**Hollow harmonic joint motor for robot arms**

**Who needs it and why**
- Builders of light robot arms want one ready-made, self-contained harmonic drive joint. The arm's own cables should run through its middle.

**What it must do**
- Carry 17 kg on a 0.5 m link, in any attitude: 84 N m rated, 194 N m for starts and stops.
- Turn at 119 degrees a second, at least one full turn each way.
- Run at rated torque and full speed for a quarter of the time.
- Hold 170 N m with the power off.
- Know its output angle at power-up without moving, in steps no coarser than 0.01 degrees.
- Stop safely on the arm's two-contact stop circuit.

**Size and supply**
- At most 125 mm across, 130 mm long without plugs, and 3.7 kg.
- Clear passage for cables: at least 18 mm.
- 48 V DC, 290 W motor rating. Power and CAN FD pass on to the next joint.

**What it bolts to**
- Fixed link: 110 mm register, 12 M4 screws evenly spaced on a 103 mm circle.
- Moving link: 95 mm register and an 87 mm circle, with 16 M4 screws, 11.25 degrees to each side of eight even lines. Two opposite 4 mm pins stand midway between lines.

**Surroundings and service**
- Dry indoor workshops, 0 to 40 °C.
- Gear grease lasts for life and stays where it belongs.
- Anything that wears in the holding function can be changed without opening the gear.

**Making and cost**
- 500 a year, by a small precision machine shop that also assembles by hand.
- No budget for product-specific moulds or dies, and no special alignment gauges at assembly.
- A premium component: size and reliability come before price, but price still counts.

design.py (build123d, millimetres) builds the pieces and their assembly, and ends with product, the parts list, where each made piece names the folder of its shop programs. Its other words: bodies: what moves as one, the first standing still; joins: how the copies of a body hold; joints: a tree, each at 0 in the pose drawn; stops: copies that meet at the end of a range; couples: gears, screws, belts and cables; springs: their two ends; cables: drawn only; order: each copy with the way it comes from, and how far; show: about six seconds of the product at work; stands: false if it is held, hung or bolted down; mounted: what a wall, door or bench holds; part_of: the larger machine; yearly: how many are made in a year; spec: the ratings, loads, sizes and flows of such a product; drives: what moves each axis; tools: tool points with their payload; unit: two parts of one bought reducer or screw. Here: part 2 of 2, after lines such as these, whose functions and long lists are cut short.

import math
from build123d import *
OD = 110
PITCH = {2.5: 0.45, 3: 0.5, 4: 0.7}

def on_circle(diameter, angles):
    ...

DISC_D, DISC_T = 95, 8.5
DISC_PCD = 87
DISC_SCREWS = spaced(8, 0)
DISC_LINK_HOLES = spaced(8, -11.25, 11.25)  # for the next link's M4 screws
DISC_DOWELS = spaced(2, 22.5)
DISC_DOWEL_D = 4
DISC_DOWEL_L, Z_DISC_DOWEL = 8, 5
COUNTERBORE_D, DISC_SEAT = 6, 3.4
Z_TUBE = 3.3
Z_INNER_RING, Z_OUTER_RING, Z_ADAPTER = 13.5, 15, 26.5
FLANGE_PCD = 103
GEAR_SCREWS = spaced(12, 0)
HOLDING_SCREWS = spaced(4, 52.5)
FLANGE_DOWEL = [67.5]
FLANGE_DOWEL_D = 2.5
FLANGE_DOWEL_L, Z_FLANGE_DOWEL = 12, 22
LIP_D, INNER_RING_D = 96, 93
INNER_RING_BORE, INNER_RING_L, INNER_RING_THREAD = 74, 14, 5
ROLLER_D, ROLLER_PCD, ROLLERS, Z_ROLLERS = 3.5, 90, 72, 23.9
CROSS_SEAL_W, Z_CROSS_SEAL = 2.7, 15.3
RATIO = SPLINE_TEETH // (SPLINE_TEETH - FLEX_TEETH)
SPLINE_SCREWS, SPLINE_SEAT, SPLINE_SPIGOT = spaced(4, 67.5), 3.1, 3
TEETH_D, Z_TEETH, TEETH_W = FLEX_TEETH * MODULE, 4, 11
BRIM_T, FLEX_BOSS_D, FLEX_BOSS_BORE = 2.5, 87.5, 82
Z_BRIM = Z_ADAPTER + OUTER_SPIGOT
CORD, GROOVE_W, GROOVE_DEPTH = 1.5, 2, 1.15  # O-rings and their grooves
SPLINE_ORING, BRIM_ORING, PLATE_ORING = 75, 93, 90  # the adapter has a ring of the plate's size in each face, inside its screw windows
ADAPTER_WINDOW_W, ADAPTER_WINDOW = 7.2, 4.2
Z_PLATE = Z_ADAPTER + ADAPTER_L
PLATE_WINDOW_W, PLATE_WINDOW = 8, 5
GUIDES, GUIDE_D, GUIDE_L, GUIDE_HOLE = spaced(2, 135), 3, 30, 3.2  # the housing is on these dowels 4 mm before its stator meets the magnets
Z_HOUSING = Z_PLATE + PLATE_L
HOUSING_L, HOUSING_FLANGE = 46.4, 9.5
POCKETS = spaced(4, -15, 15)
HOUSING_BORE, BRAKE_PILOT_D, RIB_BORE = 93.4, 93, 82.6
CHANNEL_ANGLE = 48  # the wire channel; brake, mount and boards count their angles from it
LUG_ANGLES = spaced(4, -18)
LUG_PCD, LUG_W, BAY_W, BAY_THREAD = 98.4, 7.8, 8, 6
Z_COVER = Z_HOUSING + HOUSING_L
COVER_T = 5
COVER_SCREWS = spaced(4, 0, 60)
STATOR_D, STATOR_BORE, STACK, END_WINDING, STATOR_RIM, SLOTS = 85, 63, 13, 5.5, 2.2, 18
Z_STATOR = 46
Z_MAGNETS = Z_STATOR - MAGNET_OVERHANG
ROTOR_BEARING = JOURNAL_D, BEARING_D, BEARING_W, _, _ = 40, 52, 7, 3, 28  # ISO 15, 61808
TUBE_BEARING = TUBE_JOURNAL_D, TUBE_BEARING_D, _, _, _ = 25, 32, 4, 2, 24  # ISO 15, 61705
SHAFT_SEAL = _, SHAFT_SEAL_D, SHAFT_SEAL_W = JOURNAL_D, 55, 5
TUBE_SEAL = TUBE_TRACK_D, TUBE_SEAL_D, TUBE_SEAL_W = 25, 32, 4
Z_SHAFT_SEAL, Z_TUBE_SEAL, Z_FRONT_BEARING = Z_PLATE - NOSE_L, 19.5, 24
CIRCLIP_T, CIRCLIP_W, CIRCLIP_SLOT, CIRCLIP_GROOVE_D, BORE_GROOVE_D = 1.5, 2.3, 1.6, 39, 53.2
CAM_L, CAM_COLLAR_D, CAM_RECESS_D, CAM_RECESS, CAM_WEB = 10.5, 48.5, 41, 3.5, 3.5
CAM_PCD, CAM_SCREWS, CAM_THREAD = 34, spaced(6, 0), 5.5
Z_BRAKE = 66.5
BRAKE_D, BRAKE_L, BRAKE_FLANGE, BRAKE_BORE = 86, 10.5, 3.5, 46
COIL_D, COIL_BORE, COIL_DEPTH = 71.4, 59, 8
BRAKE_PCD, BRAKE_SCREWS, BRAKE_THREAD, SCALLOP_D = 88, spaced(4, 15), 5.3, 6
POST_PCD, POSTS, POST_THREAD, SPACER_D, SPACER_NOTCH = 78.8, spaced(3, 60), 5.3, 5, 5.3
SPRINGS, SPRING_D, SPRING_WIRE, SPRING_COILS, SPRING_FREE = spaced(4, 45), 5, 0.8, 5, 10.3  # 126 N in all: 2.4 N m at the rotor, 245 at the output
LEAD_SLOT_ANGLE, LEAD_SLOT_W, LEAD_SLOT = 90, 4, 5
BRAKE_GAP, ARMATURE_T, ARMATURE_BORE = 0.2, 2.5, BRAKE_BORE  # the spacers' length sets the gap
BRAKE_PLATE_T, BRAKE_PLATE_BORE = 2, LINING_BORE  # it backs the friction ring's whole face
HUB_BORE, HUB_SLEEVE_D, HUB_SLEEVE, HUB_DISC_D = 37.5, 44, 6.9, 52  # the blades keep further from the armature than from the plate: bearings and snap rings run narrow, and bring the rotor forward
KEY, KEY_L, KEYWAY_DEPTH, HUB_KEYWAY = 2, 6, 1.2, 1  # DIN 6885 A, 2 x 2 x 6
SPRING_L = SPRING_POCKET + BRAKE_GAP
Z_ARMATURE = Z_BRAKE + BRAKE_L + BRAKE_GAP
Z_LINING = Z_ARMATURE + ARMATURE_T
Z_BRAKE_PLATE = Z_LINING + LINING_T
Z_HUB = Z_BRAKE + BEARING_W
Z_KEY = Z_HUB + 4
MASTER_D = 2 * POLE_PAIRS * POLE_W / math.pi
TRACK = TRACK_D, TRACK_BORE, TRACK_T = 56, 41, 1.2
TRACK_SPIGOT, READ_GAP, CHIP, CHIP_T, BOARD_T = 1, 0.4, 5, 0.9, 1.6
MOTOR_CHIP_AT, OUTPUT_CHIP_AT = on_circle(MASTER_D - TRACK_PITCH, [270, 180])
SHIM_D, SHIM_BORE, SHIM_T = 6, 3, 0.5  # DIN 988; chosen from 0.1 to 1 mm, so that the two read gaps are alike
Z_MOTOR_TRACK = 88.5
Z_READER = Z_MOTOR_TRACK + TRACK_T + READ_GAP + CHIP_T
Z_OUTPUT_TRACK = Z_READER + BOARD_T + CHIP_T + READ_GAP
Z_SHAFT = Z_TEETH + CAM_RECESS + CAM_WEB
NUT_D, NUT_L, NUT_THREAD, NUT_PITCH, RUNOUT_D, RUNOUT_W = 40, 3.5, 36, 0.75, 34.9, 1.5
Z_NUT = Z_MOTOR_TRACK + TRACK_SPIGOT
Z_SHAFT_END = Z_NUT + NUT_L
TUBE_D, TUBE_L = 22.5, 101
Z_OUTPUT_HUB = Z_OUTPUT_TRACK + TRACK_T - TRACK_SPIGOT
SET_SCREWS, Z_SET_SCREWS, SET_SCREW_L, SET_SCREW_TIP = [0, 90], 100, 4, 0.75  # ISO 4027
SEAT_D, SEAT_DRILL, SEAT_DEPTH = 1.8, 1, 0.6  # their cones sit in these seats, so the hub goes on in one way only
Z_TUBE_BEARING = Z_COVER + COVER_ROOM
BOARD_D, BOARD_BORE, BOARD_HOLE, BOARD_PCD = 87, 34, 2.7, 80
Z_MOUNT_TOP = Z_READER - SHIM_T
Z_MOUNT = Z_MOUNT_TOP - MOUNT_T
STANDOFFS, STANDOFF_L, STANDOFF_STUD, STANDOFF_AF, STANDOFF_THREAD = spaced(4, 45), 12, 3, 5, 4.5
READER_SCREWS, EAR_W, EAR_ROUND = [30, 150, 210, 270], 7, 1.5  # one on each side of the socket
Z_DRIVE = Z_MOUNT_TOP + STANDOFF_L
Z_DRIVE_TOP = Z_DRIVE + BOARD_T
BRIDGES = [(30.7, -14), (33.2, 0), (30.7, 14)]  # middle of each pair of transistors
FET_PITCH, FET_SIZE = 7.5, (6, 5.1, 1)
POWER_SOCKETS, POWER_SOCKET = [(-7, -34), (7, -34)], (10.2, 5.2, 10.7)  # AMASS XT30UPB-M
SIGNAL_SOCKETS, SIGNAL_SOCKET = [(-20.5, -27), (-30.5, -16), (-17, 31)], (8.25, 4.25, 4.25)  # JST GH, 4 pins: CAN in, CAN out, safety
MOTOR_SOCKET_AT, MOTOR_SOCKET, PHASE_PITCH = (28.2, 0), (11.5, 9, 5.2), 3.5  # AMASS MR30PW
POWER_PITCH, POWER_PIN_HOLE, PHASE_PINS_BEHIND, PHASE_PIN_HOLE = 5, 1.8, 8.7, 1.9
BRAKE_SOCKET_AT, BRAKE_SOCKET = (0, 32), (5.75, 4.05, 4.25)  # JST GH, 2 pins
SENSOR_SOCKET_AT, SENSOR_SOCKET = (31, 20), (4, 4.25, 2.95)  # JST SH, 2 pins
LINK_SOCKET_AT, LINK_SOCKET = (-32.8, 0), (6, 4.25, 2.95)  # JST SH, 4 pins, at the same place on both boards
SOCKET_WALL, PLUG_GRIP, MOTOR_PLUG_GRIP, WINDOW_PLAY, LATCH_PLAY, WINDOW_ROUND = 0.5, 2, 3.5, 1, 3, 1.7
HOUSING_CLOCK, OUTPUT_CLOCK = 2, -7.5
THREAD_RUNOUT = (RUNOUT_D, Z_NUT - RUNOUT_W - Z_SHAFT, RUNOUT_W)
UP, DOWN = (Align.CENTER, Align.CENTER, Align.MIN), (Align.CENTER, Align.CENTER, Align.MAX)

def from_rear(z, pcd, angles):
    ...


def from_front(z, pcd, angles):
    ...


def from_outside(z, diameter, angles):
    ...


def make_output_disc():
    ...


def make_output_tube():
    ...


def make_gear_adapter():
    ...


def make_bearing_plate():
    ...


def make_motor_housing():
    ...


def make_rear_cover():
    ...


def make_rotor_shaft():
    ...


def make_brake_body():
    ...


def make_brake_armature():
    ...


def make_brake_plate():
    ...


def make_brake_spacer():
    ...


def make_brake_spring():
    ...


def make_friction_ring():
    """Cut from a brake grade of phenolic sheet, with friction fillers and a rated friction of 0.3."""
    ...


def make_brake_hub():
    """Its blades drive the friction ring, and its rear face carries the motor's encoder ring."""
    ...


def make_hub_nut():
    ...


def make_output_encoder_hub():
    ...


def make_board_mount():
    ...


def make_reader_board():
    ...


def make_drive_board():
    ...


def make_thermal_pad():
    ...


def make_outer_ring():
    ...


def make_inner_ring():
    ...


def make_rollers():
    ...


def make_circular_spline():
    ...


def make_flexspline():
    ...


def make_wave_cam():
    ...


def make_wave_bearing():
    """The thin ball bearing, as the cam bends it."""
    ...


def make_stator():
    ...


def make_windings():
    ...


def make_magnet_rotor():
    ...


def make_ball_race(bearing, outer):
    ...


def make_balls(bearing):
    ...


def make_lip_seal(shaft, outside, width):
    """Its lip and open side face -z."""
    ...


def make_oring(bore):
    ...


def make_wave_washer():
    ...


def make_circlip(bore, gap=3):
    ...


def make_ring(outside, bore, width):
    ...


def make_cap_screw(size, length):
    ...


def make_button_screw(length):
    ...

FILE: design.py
def make_set_screw():
    with BuildPart() as screw:
        Cylinder(1.5, SET_SCREW_L, align=DOWN)
        chamfer(screw.edges().sort_by(Axis.Z)[0], (3 - SET_SCREW_TIP) / 2)
        with BuildSketch():
            RegularPolygon(0.75, 6, major_radius=False)
        extrude(amount=-1.2, mode=Mode.SUBTRACT)
    return screw.part


def make_dowel(d, length):
    with BuildPart() as pin:
        Cylinder(d / 2, length, align=UP)
        chamfer(pin.edges().filter_by(GeomType.CIRCLE), d / 10)
    return pin.part


def make_key():
    with BuildPart() as key:
        with BuildSketch(Plane.YZ):
            SlotOverall(KEY_L, KEY, rotation=90)
        extrude(amount=KEY)
    return key.part


def make_shim():
    with BuildPart() as shim:
        Cylinder(SHIM_D / 2, SHIM_T, align=UP)
        Hole(SHIM_BORE / 2)
    return shim.part


def make_standoff():
    with BuildPart() as standoff:
        with BuildSketch():
            RegularPolygon(STANDOFF_AF / 2, 6, major_radius=False)
        extrude(amount=STANDOFF_L)
        Cylinder(1.25, STANDOFF_STUD, align=DOWN)
        with Locations((0, 0, STANDOFF_L)):
            Cylinder(1.25, STANDOFF_THREAD, align=DOWN, mode=Mode.SUBTRACT)
    return standoff.part


# Bought pieces: chips, sockets and plugs, as blocks of their outer sizes without solder tails or latches

def make_chip(length, width, height):
    with BuildPart() as chip:
        Box(length, width, height, align=UP)
    return chip.part


def make_upright_socket(length, width, height, pins, pitch, pin):
    with BuildPart() as socket:
        Box(length, width, height, align=UP)
        chamfer(socket.edges().filter_by(Axis.Z).group_by(Axis.X)[0], width / 5)  # the keyed end
        offset(amount=-SOCKET_WALL, openings=socket.faces().sort_by(Axis.Z)[-1], kind=Kind.INTERSECTION)
        with GridLocations(pitch, 1, pins, 1):
            Cylinder(pin / 2, 0.8 * height, align=UP)
    return socket.part


def plug_nose(width, depth, height, play):
    """The part of a plug that enters its socket toward -y, with a chamfered corner as the key."""
    with BuildSketch(Plane.XZ.offset(-depth / 2)) as nose:
        with Locations((0, height / 2)):
            Rectangle(width - 2 * (SOCKET_WALL + play), height - 2 * (SOCKET_WALL + play))
        chamfer(nose.vertices().group_by(Axis.Y)[-1].sort_by(Axis.X)[0], height / 5)
    return nose.sketch


def make_side_socket(width, depth, height):
    with BuildPart() as socket:
        Box(width, depth, height, align=UP)
        extrude(plug_nose(width, depth, height, 0), 0.7 * depth, dir=(0, -1, 0), mode=Mode.SUBTRACT)
    return socket.part


def make_plug(width, depth, height, grip):
    with BuildPart() as plug:
        extrude(plug_nose(width, depth, height, -0.01), 0.7 * depth, dir=(0, -1, 0))
        with Locations((0, (depth + grip) / 2, height / 2)):
            Box(width - SOCKET_WALL, grip, height - SOCKET_WALL)
    return plug.part


# Frames: the housing's, the output's, and the one of brake and boards, whose x points at the wire channel
FIXED = Location(Plane(origin=(0, 0, OD / 2), x_dir=(0, -1, 0), z_dir=(1, 0, 0))) * Rot(0, 0, HOUSING_CLOCK)
OUTPUT = FIXED * Rot(0, 0, OUTPUT_CLOCK)
INNER = FIXED * Rot(0, 0, CHANNEL_ANGLE)
FETS = [(x + side * FET_PITCH / 2, y) for x, y in BRIDGES for side in (1, -1)]


def at(z, frame=FIXED):
    return frame * Pos(0, 0, z)


def under_drive(place, facing):
    """A side-entry socket on the drive board's underside, with its mouth toward that angle."""
    return INNER * Pos(*place, Z_DRIVE) * Rot(0, 0, facing - 90) * Rot(0, 180, 0)


# All four face outward, and lie behind the housing's end, where fingers reach them until the cover is on
MOTOR_PORT, BRAKE_PORT, SENSOR_PORT, LINK_PORT = under_drive(MOTOR_SOCKET_AT, 0), under_drive(BRAKE_SOCKET_AT, 90), under_drive(SENSOR_SOCKET_AT, 0), under_drive(LINK_SOCKET_AT, 180)
READER_PORT = INNER * Pos(*LINK_SOCKET_AT, Z_READER + BOARD_T) * Rot(0, 0, 90)
SET_SCREW_CIRCLE = TUBE_D - (SEAT_D - SET_SCREW_TIP) + 2 * SET_SCREW_L

if __name__ == "__main__":
    m3 = {length: make_cap_screw(3, length) for length in (6, 8, 14, 16, 25)}
    m25 = {length: make_cap_screw(2.5, length) for length in (8, 10, 12)}
    button = make_button_screw(5)
    rotor_outer, rotor_inner, rotor_balls = make_ball_race(ROTOR_BEARING, True), make_ball_race(ROTOR_BEARING, False), make_balls(ROTOR_BEARING)
    plate_oring, spline_oring = make_oring(PLATE_ORING), make_oring(SPLINE_ORING)
    spring, spacer, standoff, shim = make_brake_spring(), make_brake_spacer(), make_standoff(), make_shim()
    fet, pad, chip = make_chip(*FET_SIZE), make_thermal_pad(), make_chip(CHIP, CHIP, CHIP_T)
    power_socket, signal_socket = make_upright_socket(*POWER_SOCKET, 2, POWER_PITCH, 2), make_upright_socket(*SIGNAL_SOCKET, 4, 1.25, 0.4)
    link_socket, link_plug = make_side_socket(*LINK_SOCKET), make_plug(*LINK_SOCKET, PLUG_GRIP)
    assembly = Compound(children=[
        at(Z_OUTER_RING) * make_outer_ring(),  # Crossed roller outer ring-1
        at(Z_INNER_RING, OUTPUT) * make_inner_ring(),  # Crossed roller inner ring-1
        at(Z_ROLLERS) * make_rollers(),  # Crossed rollers-1
        at(Z_CROSS_SEAL + CROSS_SEAL_W) * Rot(180, 0, 0) * make_lip_seal(INNER_RING_D, LIP_D, CROSS_SEAL_W),  # Crossed roller seal-1
        at(DISC_T, OUTPUT) * make_circular_spline(),  # Circular spline-1
        *[OUTPUT * p * m3[6] for p in from_front(DISC_T + SPLINE_SEAT, DISC_PCD, SPLINE_SCREWS)],  # Spline screw
        *[at(z, OUTPUT) * spline_oring for z in (DISC_T + GROOVE_DEPTH / 2, Z_INNER_RING - GROOVE_DEPTH / 2)],  # Spline O-ring
        *[OUTPUT * p * make_dowel(DISC_DOWEL_D, DISC_DOWEL_L) for p in from_rear(Z_DISC_DOWEL, DISC_PCD, DISC_DOWELS)],  # Disc dowel
        OUTPUT * make_output_disc(),  # Output disc-1
        *[OUTPUT * p * m3[14] for p in from_front(DISC_SEAT, DISC_PCD, DISC_SCREWS)],  # Disc screw
        at(Z_TUBE, OUTPUT) * make_output_tube(),  # Output tube-1
        at(Z_TEETH) * make_flexspline(),  # Flexspline-1
        at(Z_BRIM - GROOVE_DEPTH / 2) * make_oring(BRIM_ORING),  # Brim O-ring-1
        FIXED * from_rear(Z_FLANGE_DOWEL, FLANGE_PCD, FLANGE_DOWEL)[0] * make_dowel(FLANGE_DOWEL_D, FLANGE_DOWEL_L),  # Flange dowel-1
        at(Z_ADAPTER) * make_gear_adapter(),  # Gear adapter-1
        *[FIXED * p * m3[16] for p in from_rear(Z_PLATE - ADAPTER_WINDOW, FLANGE_PCD, HOLDING_SCREWS)],  # Holding screw
        at(Z_PLATE) * make_bearing_plate(),  # Bearing plate-1
        *[FIXED * p * make_dowel(GUIDE_D, GUIDE_L) for p in from_rear(Z_PLATE, FLANGE_PCD, GUIDES)],  # Guide dowel
        *[at(z) * plate_oring for z in (Z_PLATE - GROOVE_DEPTH / 2, Z_BRIM + BRIM_T + GROOVE_DEPTH / 2)],  # Plate O-ring
        *[FIXED * p * m3[25] for p in from_rear(Z_HOUSING - PLATE_WINDOW, FLANGE_PCD, GEAR_SCREWS)],  # Gear screw
        at(Z_SHAFT_SEAL) * make_lip_seal(*SHAFT_SEAL),  # Shaft seal-1
        at(Z_FRONT_BEARING - CIRCLIP_T) * make_circlip(BORE_GROOVE_D - 2 * CIRCLIP_W, gap=8),  # Bore circlip-1
        *[at(z) * rotor_outer for z in (Z_FRONT_BEARING, Z_BRAKE)],  # Rotor bearing outer ring
        *[at(z) * rotor_inner for z in (Z_FRONT_BEARING, Z_BRAKE)],  # Rotor bearing inner ring
        *[at(z) * rotor_balls for z in (Z_FRONT_BEARING, Z_BRAKE)],  # Rotor bearing balls
        at(Z_SHAFT) * make_rotor_shaft(),  # Rotor shaft-1
        at(Z_FRONT_BEARING - CIRCLIP_T) * make_circlip(CIRCLIP_GROOVE_D),  # Circlip-1
        at(Z_TUBE_SEAL) * make_lip_seal(*TUBE_SEAL),  # Tube seal-1
        at(Z_TEETH) * make_wave_cam(),  # Wave cam-1
        at(Z_TEETH) * make_wave_bearing(),  # Wave bearing-1
        *[FIXED * p * m3[8] for p in from_front(Z_TEETH + CAM_RECESS, CAM_PCD, CAM_SCREWS)],  # Cam screw
        at(Z_MAGNETS) * make_magnet_rotor(),  # Motor rotor-1
        at(Z_STATOR, INNER) * make_stator(),  # Motor stator-1
        at(Z_STATOR, INNER) * Rot(0, 0, 180 / SLOTS) * make_windings(),  # Motor windings-1
        at(Z_HOUSING) * make_motor_housing(),  # Motor housing-1
        *[FIXED * p * m3[16] for p in from_rear(Z_HOUSING + HOUSING_FLANGE, FLANGE_PCD, POCKETS)],  # Housing screw
        at(Z_HUB) * make_wave_washer(),  # Wave washer-1
        at(Z_BRAKE, INNER) * make_brake_body(),  # Brake body-1
        at(Z_BRAKE + BRAKE_L - COIL_DEPTH) * make_ring(COIL_D - 0.1, COIL_BORE + 0.1, COIL_DEPTH - 0.3),  # Brake coil-1
        *[INNER * p * m25[8] for p in from_rear(Z_BRAKE + BRAKE_FLANGE, BRAKE_PCD, BRAKE_SCREWS)],  # Brake screw
        *[INNER * p * spring for p in from_rear(Z_ARMATURE - SPRING_L, POST_PCD, SPRINGS)],  # Brake spring
        *[INNER * p * spacer for p in from_rear(Z_BRAKE + BRAKE_L, POST_PCD, POSTS)],  # Brake spacer
        at(Z_ARMATURE, INNER) * make_brake_armature(),  # Brake armature-1
        at(Z_KEY) * Pos(HUB_BORE / 2 - KEYWAY_DEPTH, 0) * make_key(),  # Key-1
        at(Z_HUB) * make_brake_hub(),  # Brake hub-1
        at(Z_LINING) * make_friction_ring(),  # Friction ring-1
        at(Z_BRAKE_PLATE, INNER) * make_brake_plate(),  # Brake plate-1
        *[INNER * p * m25[12] for p in from_rear(Z_BRAKE_PLATE + BRAKE_PLATE_T, POST_PCD, POSTS)],  # Brake plate screw
        at(Z_NUT) * make_hub_nut(),  # Hub nut-1
        at(Z_MOTOR_TRACK) * make_ring(*TRACK),  # Motor encoder ring-1
        at(Z_OUTPUT_HUB, OUTPUT) * make_output_encoder_hub(),  # Output encoder hub-1
        at(Z_OUTPUT_TRACK) * make_ring(*TRACK),  # Output encoder ring-1
        *[OUTPUT * p * make_set_screw() for p in from_outside(Z_SET_SCREWS, SET_SCREW_CIRCLE, SET_SCREWS)],  # Set screw
        at(Z_MOUNT, INNER) * make_board_mount(),  # Board mount-1
        *[INNER * p * m25[8] for p in from_rear(Z_MOUNT_TOP, LUG_PCD, LUG_ANGLES)],  # Mount screw
        *[INNER * p * shim for p in from_rear(Z_MOUNT_TOP, BOARD_PCD, READER_SCREWS)],  # Reader shim
        at(Z_READER, INNER) * make_reader_board(),  # Reader board-1
        *[INNER * Pos(*p, z) * chip for p, z in ((MOTOR_CHIP_AT, Z_READER - CHIP_T), (OUTPUT_CHIP_AT, Z_READER + BOARD_T))],  # Encoder reader
        *[INNER * p * button for p in from_rear(Z_READER + BOARD_T, BOARD_PCD, READER_SCREWS)],  # Reader screw
        *[INNER * p * standoff for p in from_rear(Z_MOUNT_TOP, BOARD_PCD, STANDOFFS)],  # Standoff
        at(Z_DRIVE, INNER) * make_drive_board(),  # Drive board-1
        *[INNER * p * button for p in from_rear(Z_DRIVE_TOP, BOARD_PCD, STANDOFFS)],  # Board screw
        *[INNER * Pos(*p, Z_DRIVE_TOP) * fet for p in FETS],  # Power transistor
        *[INNER * Pos(*p, Z_DRIVE_TOP + FET_SIZE[2]) * pad for p in BRIDGES],  # Thermal pad
        *[INNER * Pos(*p, Z_DRIVE_TOP) * power_socket for p in POWER_SOCKETS],  # Power socket
        *[INNER * Pos(*p, Z_DRIVE_TOP) * signal_socket for p in SIGNAL_SOCKETS],  # Signal socket
        MOTOR_PORT * make_side_socket(*MOTOR_SOCKET),  # Motor socket-1
        MOTOR_PORT * make_plug(*MOTOR_SOCKET, MOTOR_PLUG_GRIP),  # Motor plug-1
        BRAKE_PORT * make_side_socket(*BRAKE_SOCKET),  # Brake socket-1
        BRAKE_PORT * make_plug(*BRAKE_SOCKET, PLUG_GRIP),  # Brake plug-1
        SENSOR_PORT * make_side_socket(*SENSOR_SOCKET),  # Thermistor socket-1
        SENSOR_PORT * make_plug(*SENSOR_SOCKET, PLUG_GRIP),  # Thermistor plug-1
        *[port * link_socket for port in (READER_PORT, LINK_PORT)],  # Encoder socket
        *[port * link_plug for port in (READER_PORT, LINK_PORT)],  # Encoder plug
        at(Z_TUBE_BEARING) * make_ball_race(TUBE_BEARING, True),  # Tube bearing outer ring-1
        at(Z_TUBE_BEARING) * make_ball_race(TUBE_BEARING, False),  # Tube bearing inner ring-1
        at(Z_TUBE_BEARING) * make_balls(TUBE_BEARING),  # Tube bearing balls-1
        at(Z_COVER, INNER) * make_rear_cover(),  # Rear cover-1
        *[FIXED * p * m25[10] for p in from_rear(Z_COVER + COVER_T, FLANGE_PCD, COVER_SCREWS)],  # Cover screw
    ])


def copies(name, count):
    return [f"{name}-{k + 1}" for k in range(count)]


def made(name, material, finish, **more):
    return {name: {"folder": name.lower().replace(" ", "_"), "material": material, "finish": finish, **more}}


def bought(name, sold_as, material, finish, grams, **more):
    return {name: {"bought": sold_as, "material": material, "finish": finish, "grams": grams, **more}}


def screws(name, size):
    return {name: {"bought": size, "finish": "blackened steel"}}


def tapped(size, pcd, angles, start, end):
    return [{"male": False, "d": size, "pitch": PITCH[size], "from": [x, y, start], "to": [x, y, end]} for x, y in on_circle(pcd, angles)]


def point(frame, x, y, z):
    return [round(v, 3) for v in (frame * Pos(x, y, z)).position]


def way(frame, x, y, z):
    return [round(v, 4) for v in ((frame * Pos(x, y, z)).position - frame.position).normalized()]


def wire(d, finish, *stations):
    """A lead on the fixed side, through (point, direction) pairs counted from the wire channel."""
    return {"d": d, "finish": finish, "through": [["housing", point(INNER, *p), way(INNER, *toward)] for p, toward in stations]}


def stator_lead(d, finish, y, *rest):
    """Out of the rear end winding, and along the channel past the brake."""
    start, channel = math.sqrt((STATOR_D / 2 - STATOR_RIM) ** 2 - y * y), HOUSING_BORE / 2 + 0.5
    z = Z_STATOR + STACK + 1.3
    return wire(d, finish, ((start, y, z), (1, 0, 0)), ((channel, y, z + channel - start), (0, 0, 1)), ((channel, y, Z_LINING), (0, 0, 1)), *rest)


def plug_back(size, grip):
    """How far a plug's back stands from its socket's middle, and its station under the drive board."""
    return size[1] / 2 + grip, Z_DRIVE - size[2] / 2


def phase_lead(finish, y):
    out, z = plug_back(MOTOR_SOCKET, MOTOR_PLUG_GRIP)
    x, bend = MOTOR_SOCKET_AT[0] + out, 6.2
    return stator_lead(2, finish, y, ((x + bend, y, z - bend), (0, 0, 1)), ((x, y, z), (-1, 0, 0)))


def thermistor_lead(side):
    out, z = plug_back(SENSOR_SOCKET, PLUG_GRIP)
    x, y, beside = SENSOR_SOCKET_AT[0] + out, SENSOR_SOCKET_AT[1] + side / 2, 5.5 + 0.4 * side
    return stator_lead(0.7, "white plastic", beside, ((43.2, beside, Z_MOUNT_TOP), (-0.3, 0.1, 1)), ((x + 4.5 + 0.4 * side, y - 5, z - 2), (-0.15, 1, 0.5)), ((x, y, z), (-1, 0, 0)))


def brake_lead(finish, x):
    out, z = plug_back(BRAKE_SOCKET, PLUG_GRIP)
    slot, gap, y, bend = Z_BRAKE + BRAKE_L - LEAD_SLOT + 1.5, (BRAKE_D + HOUSING_BORE) / 4, BRAKE_SOCKET_AT[1] + out, 6
    return wire(1, finish, ((x, COIL_D / 2, slot), (0, 1, 0)), ((x, gap - 3.5, slot), (0, 1, 0)), ((x, gap, slot + 3.5), (0, 0, 1)), ((x, gap, Z_BRAKE_PLATE + BRAKE_PLATE_T), (0, 0, 1)),
                ((x, y + bend, z - bend), (0, 0, 1)), ((x, y, z), (0, -1, 0)))


def encoder_lead(finish, y):
    """A half circle from the reader board's plug to the one above it."""
    out, high = plug_back(LINK_SOCKET, PLUG_GRIP)
    x, low = LINK_SOCKET_AT[0] - out, Z_READER + BOARD_T + LINK_SOCKET[2] / 2
    return wire(0.7, finish, ((x, y, low), (-1, 0, 0)), ((x - (high - low) / 2, y, (low + high) / 2), (0, 0, 1)), ((x, y, high), (1, 0, 0)))


def put(names, side, travel):
    return {"put": [names] if isinstance(names, str) else names, "from": side, "travel": travel}


def group(name, first, *steps):
    return {"group": name, "steps": [{"put": [first] if isinstance(first, str) else first}, *steps]}


def ball_bearing(name, number=1):
    return [f"{name} {part}-{number}" for part in ("outer ring", "inner ring", "balls")]


FRONT, REAR, ALUMINIUM, SATIN = [-1, 0, 0], [1, 0, 0], "aluminium 6061-T6", "anodised aluminium"
CROSS_BEARING = "crossed roller bearing for a size 25 hat gear, 74 x 110 x 15, sealed, static 24 kN"
GEAR_SET = "strain wave reducer, high-torque hat component set 25 with its wave generator, 101 to 1, 84 N m rated, 194 N m peak"
MOTOR = "frameless torque motor 85 x 13, bore 51, 1.4 N m, 48 V, with thermistor"
BEARING_61808 = "thin section bearing 40 x 52 x 7, radial, 3.4 kN, C3, shielded and greased"
BEARING_61705 = "thin section bearing 25 x 32 x 4, radial, 0.8 kN, C3, shielded and greased"
ENCODER_RING = f"magnetic nonius encoder ring {TRACK_D} x {TRACK_BORE} x {TRACK_T} for iC-MU, 64 and 63 pole pairs, master track {MASTER_D:.2f}, absolute 19 bit"
NUT = {"d": NUT_THREAD, "pitch": NUT_PITCH}
CENTRE = point(FIXED, 0, 0, 0)

product = {
    "name": "Hollow harmonic joint module, size 25",
    "yearly": 500,
    "part_of": "robot arm",
    "stands": False,
    "mounted": ["Crossed roller outer ring-1"],
    "pieces": {
        **made("Output disc", ALUMINIUM, "aluminium"),
        **made("Output tube", "alloy steel 42CrMo4", "dark grey phosphated steel"),
        **made("Gear adapter", ALUMINIUM, SATIN),
        **made("Bearing plate", ALUMINIUM, SATIN),
        **made("Motor housing", ALUMINIUM, SATIN),
        **made("Rear cover", ALUMINIUM, SATIN),
        **made("Rotor shaft", "alloy steel 42CrMo4", "steel", threads=[{"male": True, **NUT, "from": [0, 0, Z_SHAFT_END - Z_SHAFT], "to": [0, 0, sum(THREAD_RUNOUT[1:])]}]),
        **made("Brake body", "mild steel S235", "nickel"),
        **made("Brake armature", "mild steel S235", "dark grey phosphated steel"),
        **made("Brake plate", "mild steel S235", "dark grey phosphated steel"),
        **made("Brake spacer", "stainless steel 303", "stainless steel"),
        **made("Brake spring", "spring steel", "steel"),
        **made("Friction ring", "phenolic laminate", "brown plastic"),
        **made("Brake hub", "aluminium 7075-T6", "aluminium"),
        **made("Hub nut", "aluminium 7075-T6", "aluminium", threads=[{"male": False, **NUT, "from": [0, 0, 0], "to": [0, 0, NUT_L]}]),
        **made("Output encoder hub", ALUMINIUM, "aluminium"),
        **made("Board mount", ALUMINIUM, "aluminium"),
        **made("Reader board", "FR4", "green"),
        **made("Drive board", "FR4", "green"),
        **made("Thermal pad", "silicone", "blue silicone"),
        **bought("Crossed roller outer ring", CROSS_BEARING, "bearing steel", "blackened steel", 245, threads=tapped(3, FLANGE_PCD, GEAR_SCREWS + HOLDING_SCREWS, Z_BRIM - Z_OUTER_RING, 0)),
        **bought("Crossed roller inner ring", CROSS_BEARING, "bearing steel", "blackened steel", 205,
                 threads=tapped(3, DISC_PCD, DISC_SCREWS + SPLINE_SCREWS, 0, INNER_RING_THREAD) + tapped(4, DISC_PCD, DISC_LINK_HOLES, 0, INNER_RING_THREAD)),
        **bought("Crossed rollers", CROSS_BEARING, "bearing steel", "ground steel", 18),
        **bought("Crossed roller seal", CROSS_BEARING, "rubber NBR", "black rubber", 1),
        **bought("Circular spline", GEAR_SET, "ductile iron", "blackened steel", 160),
        **bought("Flexspline", GEAR_SET, "alloy steel", "steel", 122),
        **bought("Wave bearing", GEAR_SET, "bearing steel", "ground steel", 51),
        **bought("Wave cam", GEAR_SET, "alloy steel", "ground steel", 47),
        **bought("Motor stator", MOTOR, "laminated silicon steel", "steel", 164.2),
        **bought("Motor windings", MOTOR, "copper, potted", "copper", 168),
        **bought("Motor rotor", MOTOR, "steel ring with neodymium magnets", "nickel", 120.4),
        **bought("Rotor bearing outer ring", BEARING_61808, "bearing steel", "ground steel", 15.1),
        **bought("Rotor bearing inner ring", BEARING_61808, "bearing steel", "ground steel", 13.3),
        **bought("Rotor bearing balls", BEARING_61808, "steel balls in a brass cage", "brass", 3.5),
        **bought("Tube bearing outer ring", BEARING_61705, "bearing steel", "ground steel", 3.3),
        **bought("Tube bearing inner ring", BEARING_61705, "bearing steel", "ground steel", 2.7),
        **bought("Tube bearing balls", BEARING_61705, "steel balls in a brass cage", "brass", 1),
        **bought("Shaft seal", "rotary shaft seal 40 x 55 x 5, nbr, low-drag grease lip without spring", "rubber", "black rubber", 6),
        **bought("Tube seal", "rotary shaft seal 25 x 32 x 4, nbr, low-drag grease lip without spring", "rubber", "black rubber", 1.4),
        **bought("Wave washer", "narrow wave spring washer for bearing 61808, 51.6 x 46 x 1, three waves, 3.4 free, 235 N at 2", "spring steel", "bright steel", 3.4, flexible=True),
        **bought("Circlip", "shaft circlip without lugs, snap ring SW 40 x 1.5, groove 39 x 1.6", "spring steel", "blackened spring steel", 3.4, flexible=True),
        **bought("Bore circlip", "bore circlip without lugs, snap ring SB 52 x 1.5, groove 53.2 x 1.6", "spring steel", "blackened spring steel", 4.1, flexible=True),
        **bought("Set screw", f"set screw with cone point, ISO 4027 M3 x {SET_SCREW_L}", "steel 45H", "blackened steel", 0.2,
                 threads=[{"male": True, "d": 3, "pitch": PITCH[3], "from": [0, 0, 0], "to": [0, 0, (3 - SET_SCREW_TIP) / 2 - SET_SCREW_L]}]),
        **bought("Reader shim", "shim ring 3 x 6 x 0.5, steel, DIN 988", "steel strip, cold rolled", "steel", 0.1),
        **bought("Key", "parallel key DIN6885 A 2 x 2 x 6, steel C45", "steel C45", "steel", 0.2),
        **bought("Brake coil", "potted brake coil 24 V 15 W, 71.3 x 59.1 x 7.7", "copper, potted", "copper", 48),
        **bought("Motor encoder ring", ENCODER_RING, "bonded ferrite on steel", "dark brown plastic", 7),
        **bought("Output encoder ring", ENCODER_RING, "bonded ferrite on steel", "dark brown plastic", 7),
        **bought("Encoder reader", "off-axis magnetic encoder chip iC-MU, DFN16, 5 V", "epoxy", "black plastic", 0.1),
        **bought("Power transistor", "MOSFET BSC040N10NS5, 100 V 4 milliohm", "epoxy and copper", "black plastic", 0.1),
        **bought("Power socket", "power socket AMASS XT30UPB-M, 15 A, 30 A peak", "PA6", "yellow plastic", 1),
        **bought("Signal socket", "socket JST GH, 4 pins, top entry", "PA6", "white plastic", 0.2),
        **bought("Motor socket", "socket AMASS MR30PW-M, 3 pins, 15 A, 30 A peak", "PA6", "yellow plastic", 1.4),
        **bought("Motor plug", "plug AMASS MR30-FB, 3 pins, 15 A, 30 A peak", "PA6", "yellow plastic", 1.2),

        **bought("Brake socket", "socket JST GH, 2 pins, side entry, 1 A", "PA6", "white plastic", 0.1),
        **bought("Brake plug", "plug JST GH, 2 pins, 1 A", "PA6", "white plastic", 0.1),
        **bought("Thermistor socket", "socket JST SH, 2 pins, side entry", "PA6", "white plastic", 0.1),
        **bought("Thermistor plug", "plug JST SH, 2 pins", "PA6", "white plastic", 0.1),
        **bought("Encoder socket", "socket JST SH, 4 pins, side entry", "PA6", "white plastic", 0.1),
        **bought("Encoder plug", "plug JST SH, 4 pins", "PA6", "white plastic", 0.1),
        **bought("Standoff", "male-female hexagon standoff M2.5 x 12 + 3, 5 across flats, brass", "brass", "brass", 2.1,
                 threads=[{"male": True, "d": 2.5, "pitch": PITCH[2.5], "from": [0, 0, 0], "to": [0, 0, -STANDOFF_STUD]}, *tapped(2.5, 0, [0], STANDOFF_L, STANDOFF_L - STANDOFF_THREAD)]),
        "Spline O-ring": {"bought": f"ORING {SPLINE_ORING}x{CORD}"},
        "Brim O-ring": {"bought": f"ORING {BRIM_ORING}x{CORD}"},
        "Plate O-ring": {"bought": f"ORING {PLATE_ORING}x{CORD}"},
        "Disc dowel": {"bought": f"ISO2338 {DISC_DOWEL_D}x{DISC_DOWEL_L}"},
        "Flange dowel": {"bought": f"ISO2338 {FLANGE_DOWEL_D}x{FLANGE_DOWEL_L}"},
        "Guide dowel": {"bought": f"ISO2338 {GUIDE_D}x{GUIDE_L}"},
        **screws("Spline screw", "ISO4762 M3x6"),
        **screws("Cam screw", "ISO4762 M3x8"),
        **screws("Disc screw", "ISO4762 M3x14"),
        **screws("Holding screw", "ISO4762 M3x16"),
        **screws("Gear screw", "ISO4762 M3x25"),
        **screws("Reader screw", "ISO7380 M2.5x5"),
        **screws("Board screw", "ISO7380 M2.5x5"),
        **screws("Brake screw", "ISO4762 M2.5x8"),
        **screws("Mount screw", "ISO4762 M2.5x8"),
        **screws("Cover screw", "ISO4762 M2.5x10"),
        **screws("Brake plate screw", "ISO4762 M2.5x12"),
        **screws("Housing screw", "ISO4762 M3x16"),
    },
    # The friction ring turns with the rotor, but also floats along the hub's blades when the brake opens
    "bodies": {
        "housing": ["Crossed roller outer ring-1"],
        "output": ["Crossed roller inner ring-1", "Circular spline-1", *copies("Spline screw", 4), *copies("Spline O-ring", 2), *copies("Disc dowel", 2), "Output disc-1", *copies("Disc screw", 8),
                   "Output tube-1", "Output encoder hub-1", "Output encoder ring-1", *copies("Set screw", 2), "Tube bearing inner ring-1"],
        "rotor": ["Rotor shaft-1", "Circlip-1", "Tube seal-1", "Wave cam-1", "Wave bearing-1", *copies("Cam screw", 6), "Motor rotor-1", *copies("Rotor bearing inner ring", 2),
                  "Key-1", "Brake hub-1", "Friction ring-1", "Hub nut-1", "Motor encoder ring-1"],
        "armature": ["Brake armature-1"],
    },
    # Every screw, and the hub nut, also gets a removable threadlocker, which is no join here
    "joins": [
        ["Output tube-1", "Output disc-1", "glue"],
        ["Motor stator-1", "Motor housing-1", "glue"],  # with epoxy that sets at 120 C: the housing shrinks onto it, and squeezes it at every working temperature
        ["Motor rotor-1", "Rotor shaft-1", "glue"],
        ["Brake coil-1", "Brake body-1", "glue"],
        ["Motor encoder ring-1", "Brake hub-1", "glue"],
        ["Output encoder ring-1", "Output encoder hub-1", "glue"],
        *[[pad, f"Power transistor-{2 * k + 1}", "glue"] for k, pad in enumerate(copies("Thermal pad", 3))],  # self-adhesive on one side
        ["Tube bearing inner ring-1", "Output encoder hub-1", "glue"],  # retaining compound: a press fit on warm aluminium would take up the bearing's clearance
        *[[ring, "Rotor shaft-1", "press"] for ring in copies("Rotor bearing inner ring", 2)],
        # Seals and dowels are sold oversize, by 0.2 and to m6, but are drawn at the size of their holes
        ["Shaft seal-1", "Bearing plate-1", "press"],
        ["Tube seal-1", "Rotor shaft-1", "press"],
        ["Flange dowel-1", "Crossed roller outer ring-1", "press"],
        *[[dowel, "Circular spline-1", "press"] for dowel in copies("Disc dowel", 2)],
        *[[dowel, "Bearing plate-1", "press"] for dowel in copies("Guide dowel", 2)],
        *[[part, "Reader board-1", "solder"] for part in (*copies("Encoder reader", 2), "Encoder socket-1")],
        *[[part, "Drive board-1", "solder"] for part in (*copies("Power transistor", 6), *copies("Power socket", 2), *copies("Signal socket", 3),
                                                         "Motor socket-1", "Brake socket-1", "Thermistor socket-1", "Encoder socket-2")],
        *[[f"{lead} plug-{k}", f"{lead} socket-{k}", "press"] for lead, k in (("Motor", 1), ("Brake", 1), ("Thermistor", 1), ("Encoder", 1), ("Encoder", 2))],
    ],
    "joints": [
        {"name": "output", "type": "hinge", "on": "housing", "moves": "output", "at": CENTRE, "axis": REAR},
        {"name": "rotor", "type": "hinge", "on": "housing", "moves": "rotor", "at": CENTRE, "axis": REAR},
        {"name": "brake release", "type": "slide", "on": "housing", "moves": "armature", "at": point(FIXED, 0, 0, Z_ARMATURE), "axis": FRONT, "range": [0, BRAKE_GAP]},
    ],
    "stops": [
        {"joint": "brake release", "at": 0, "between": ["Brake armature-1", "Friction ring-1"]},
        {"joint": "brake release", "at": BRAKE_GAP, "between": ["Brake armature-1", "Brake body-1"]},
    ],
    "couples": [{"follows": "rotor", "drive": "output", "ratio": RATIO, "between": ["Wave bearing-1", "Circular spline-1"], "unit": True}],
    "springs": [{"copy": name, "from": ["housing", point(INNER, x, y, Z_ARMATURE - SPRING_L)], "to": ["armature", point(INNER, x, y, Z_ARMATURE)]}
                for name, (x, y) in zip(copies("Brake spring", 4), on_circle(POST_PCD, SPRINGS))],
    # The motor's 1.4 N m at 9.2 A, less 0.17 for the two lip seals, give 87 N m after the gear at 70%, so the gear's 84 N m is the joint's rating.
    # The drive limits the motor to 19.2 A, 2.92 N m, which gives the gear's peak of 194 N m.
    "drives": [{"joint": "output", "by": ["Motor stator-1", "Motor rotor-1"], "rated": 84, "peak": 194, "speed": 119, "brake": True}],
    "tools": [{"on": "Output disc-1", "at": CENTRE, "payload_kg": 17}],
    # Rails: 24 to 48 V from the arm on either power socket, 6 A rated and 14 A peak, through a 15 A fuse to the bridge and its 160 uF of bulk capacitors.
    #   What the motor gives back in braking goes to the shunt regulator of the arm's supply; above 56 V the drive shorts the motor and shuts the brake.
    #   24 V, 0.6 A from a converter and through a 0.75 A fuse, for the brake; 12 V, 0.3 A from a second, for the gate drivers and the safety loop;
    #   5 V, 0.3 A from a third, for the encoders; 3.3 V, 0.15 A from a regulator, for controller, current amplifiers and CAN FD.
    # Motor: three half bridges with four-terminal shunts, three 2 mm phase wires to the motor plug, 9.2 A rated and 19.2 A peak.
    # Thermistors: the winding's on two 0.7 mm wires to the thermistor plug, the bridge's on the board; each has a divider at the controller.
    # Brake coil: a switch at each end, 0.6 A to open and pulsed to 0.25 A to hold, two 1 mm wires to the brake plug. With both switches off,
    #   two diodes empty it into the bus in 10 ms. The controller reads its low end, and so tries both switches whenever it opens the brake.
    # Encoders: both readers on one BiSS chain, four 0.7 mm wires from the reader board to the drive board.
    # Stop: the arm's two safety contacts on the third signal socket; each cuts the bridge's gate supply, and one of the brake's two switches.
    # Wire sizes are over the insulation. The leads are cut to the lengths drawn: they are plugged in after the drive board is screwed down.
    "cables": [
        *[phase_lead(finish, k * PHASE_PITCH) for k, finish in ((-1, "red silicone"), (0, "yellow silicone"), (1, "black silicone"))],
        thermistor_lead(-1), thermistor_lead(1),
        brake_lead("red silicone", -0.625), brake_lead("blue silicone", 0.625),
        *[encoder_lead(f"{colour} plastic", pin - 1.5) for pin, colour in enumerate(("red", "black", "yellow", "green"))],
    ],
    "order": [
        {"put": ["Crossed roller outer ring-1", "Crossed roller inner ring-1", "Crossed rollers-1", "Crossed roller seal-1"]},
        group("spline", "Circular spline-1", put("Spline O-ring-2", REAR, 15)),
        put("@spline", FRONT, 20),
        put(copies("Spline screw", 4), FRONT, 15),
        put(copies("Disc dowel", 2), FRONT, 15),
        put("Brim O-ring-1", REAR, 10),
        put("Flange dowel-1", REAR, 15),
        put("Flexspline-1", REAR, 30),
        # A film of the gear's grease keeps the O-ring in its groove while the adapter is set on the brim.
        group("adapter", "Gear adapter-1", put("Plate O-ring-2", FRONT, 15)),
        put("@adapter", REAR, 15),
        put(copies("Holding screw", 4), REAR, 25),
        put("Plate O-ring-1", REAR, 10),
        # The rotor is bonded and balanced on its own, and comes out again whole once the seal and the shaft's snap ring are off.
        group("bearing plate", "Bearing plate-1",
              put(copies("Guide dowel", 2), REAR, 15),
              put(ball_bearing("Rotor bearing", 1), FRONT, 20),
              put("Bore circlip-1", FRONT, 15),
              group("rotor", "Rotor shaft-1",
                    put("Motor rotor-1", REAR, 55),
                    put("Tube seal-1", REAR, 80),
                    put(ball_bearing("Rotor bearing", 2), REAR, 30),
                    put("Key-1", way(FIXED, 1, 0, 0), 10)),
              put("@rotor", REAR, 45),
              put("Circlip-1", FRONT, 20),
              put("Shaft seal-1", FRONT, 15)),
        put("@bearing plate", REAR, 35),
        put(copies("Gear screw", 12), REAR, 35),
        group("stator", "Motor housing-1", put(["Motor stator-1", "Motor windings-1"], FRONT, 30)),
        put("@stator", REAR, 60),
        put(copies("Housing screw", 8), REAR, 60),
        group("brake magnet", "Brake body-1", put("Brake coil-1", REAR, 15), put("Wave washer-1", FRONT, 15)),
        put("@brake magnet", REAR, 35),
        put(copies("Brake screw", 4), REAR, 35),
        put(["Wave cam-1", "Wave bearing-1"], FRONT, 25),
        put(copies("Cam screw", 6), FRONT, 20),
        put(copies("Brake spring", 4), REAR, 30),
        put("Brake armature-1", REAR, 25),
        put(copies("Brake spacer", 3), REAR, 25),
        group("hub", "Brake hub-1", put("Motor encoder ring-1", REAR, 10)),
        put("@hub", REAR, 30),
        put("Hub nut-1", REAR, 15),
        put("Friction ring-1", REAR, 20),
        put("Brake plate-1", REAR, 20),
        put(copies("Brake plate screw", 3), REAR, 25),
        put("Spline O-ring-1", FRONT, 10),
        # The gear is greased before the disc closes it; the disc is finish-turned after the tube is bonded in, on an arbor through the tube.
        group("output", "Output disc-1", put("Output tube-1", REAR, 15)),
        put("@output", FRONT, 110),
        put(copies("Disc screw", 8), FRONT, 25),
        # The reader board stays on its mount from here on.
        group("reader", "Board mount-1",
              put(copies("Standoff", 4), REAR, 10),
              put(copies("Reader shim", 4), REAR, 10),
              group("reader board", "Reader board-1", put("Encoder reader-1", FRONT, 5), put(["Encoder reader-2", "Encoder socket-1"], REAR, 5), put("Encoder plug-1", way(READER_PORT, 0, 1, 0), 8)),
              put("@reader board", REAR, 20),
              put(copies("Reader screw", 4), REAR, 20)),
        put("@reader", REAR, 25),
        put(copies("Mount screw", 4), REAR, 25),
        group("output encoder", "Output encoder hub-1", put("Output encoder ring-1", FRONT, 10), put(ball_bearing("Tube bearing"), REAR, 12)),
        put("@output encoder", REAR, 20),
        *[put(name, way(OUTPUT, *on_circle(2, [a])[0], 0), 10) for name, a in zip(copies("Set screw", 2), SET_SCREWS)],
        group("drive", "Drive board-1",
              put([*copies("Power transistor", 6), *copies("Power socket", 2), *copies("Signal socket", 3)], REAR, 10),
              put(["Motor socket-1", "Brake socket-1", "Thermistor socket-1", "Encoder socket-2"], FRONT, 10)),
        put("@drive", REAR, 25),
        put(copies("Board screw", 4), REAR, 15),
        *[put(plug, way(port, 0, 1, 0), 10) for plug, port in (("Motor plug-1", MOTOR_PORT), ("Brake plug-1", BRAKE_PORT), ("Thermistor plug-1", SENSOR_PORT), ("Encoder plug-2", LINK_PORT))],
        put(copies("Thermal pad", 3), REAR, 15),
        put("Rear cover-1", REAR, 25),
        put(copies("Cover screw", 8), REAR, 20),
    ],
    "show": [
        {"move": {"brake release": BRAKE_GAP}, "seconds": 0.3},
        {"move": {"output": 200}, "seconds": 2.6},
        {"move": {"output": -45}, "seconds": 2.6},
        {"move": {"output": 0}, "seconds": 0.7},
        {"move": {"brake release": 0}, "seconds": 0.3},
    ],
    "spec": {
        "grams": 3300,
        "volts": 48, "watts": 290,
        "loads": [{"joint": "output", "newton_metres": 194}],
        "mates": [["Output disc-1", f"PCD {DISC_PCD}"], ["Crossed roller outer ring-1", f"PCD {FLANGE_PCD}"]],
    },
}
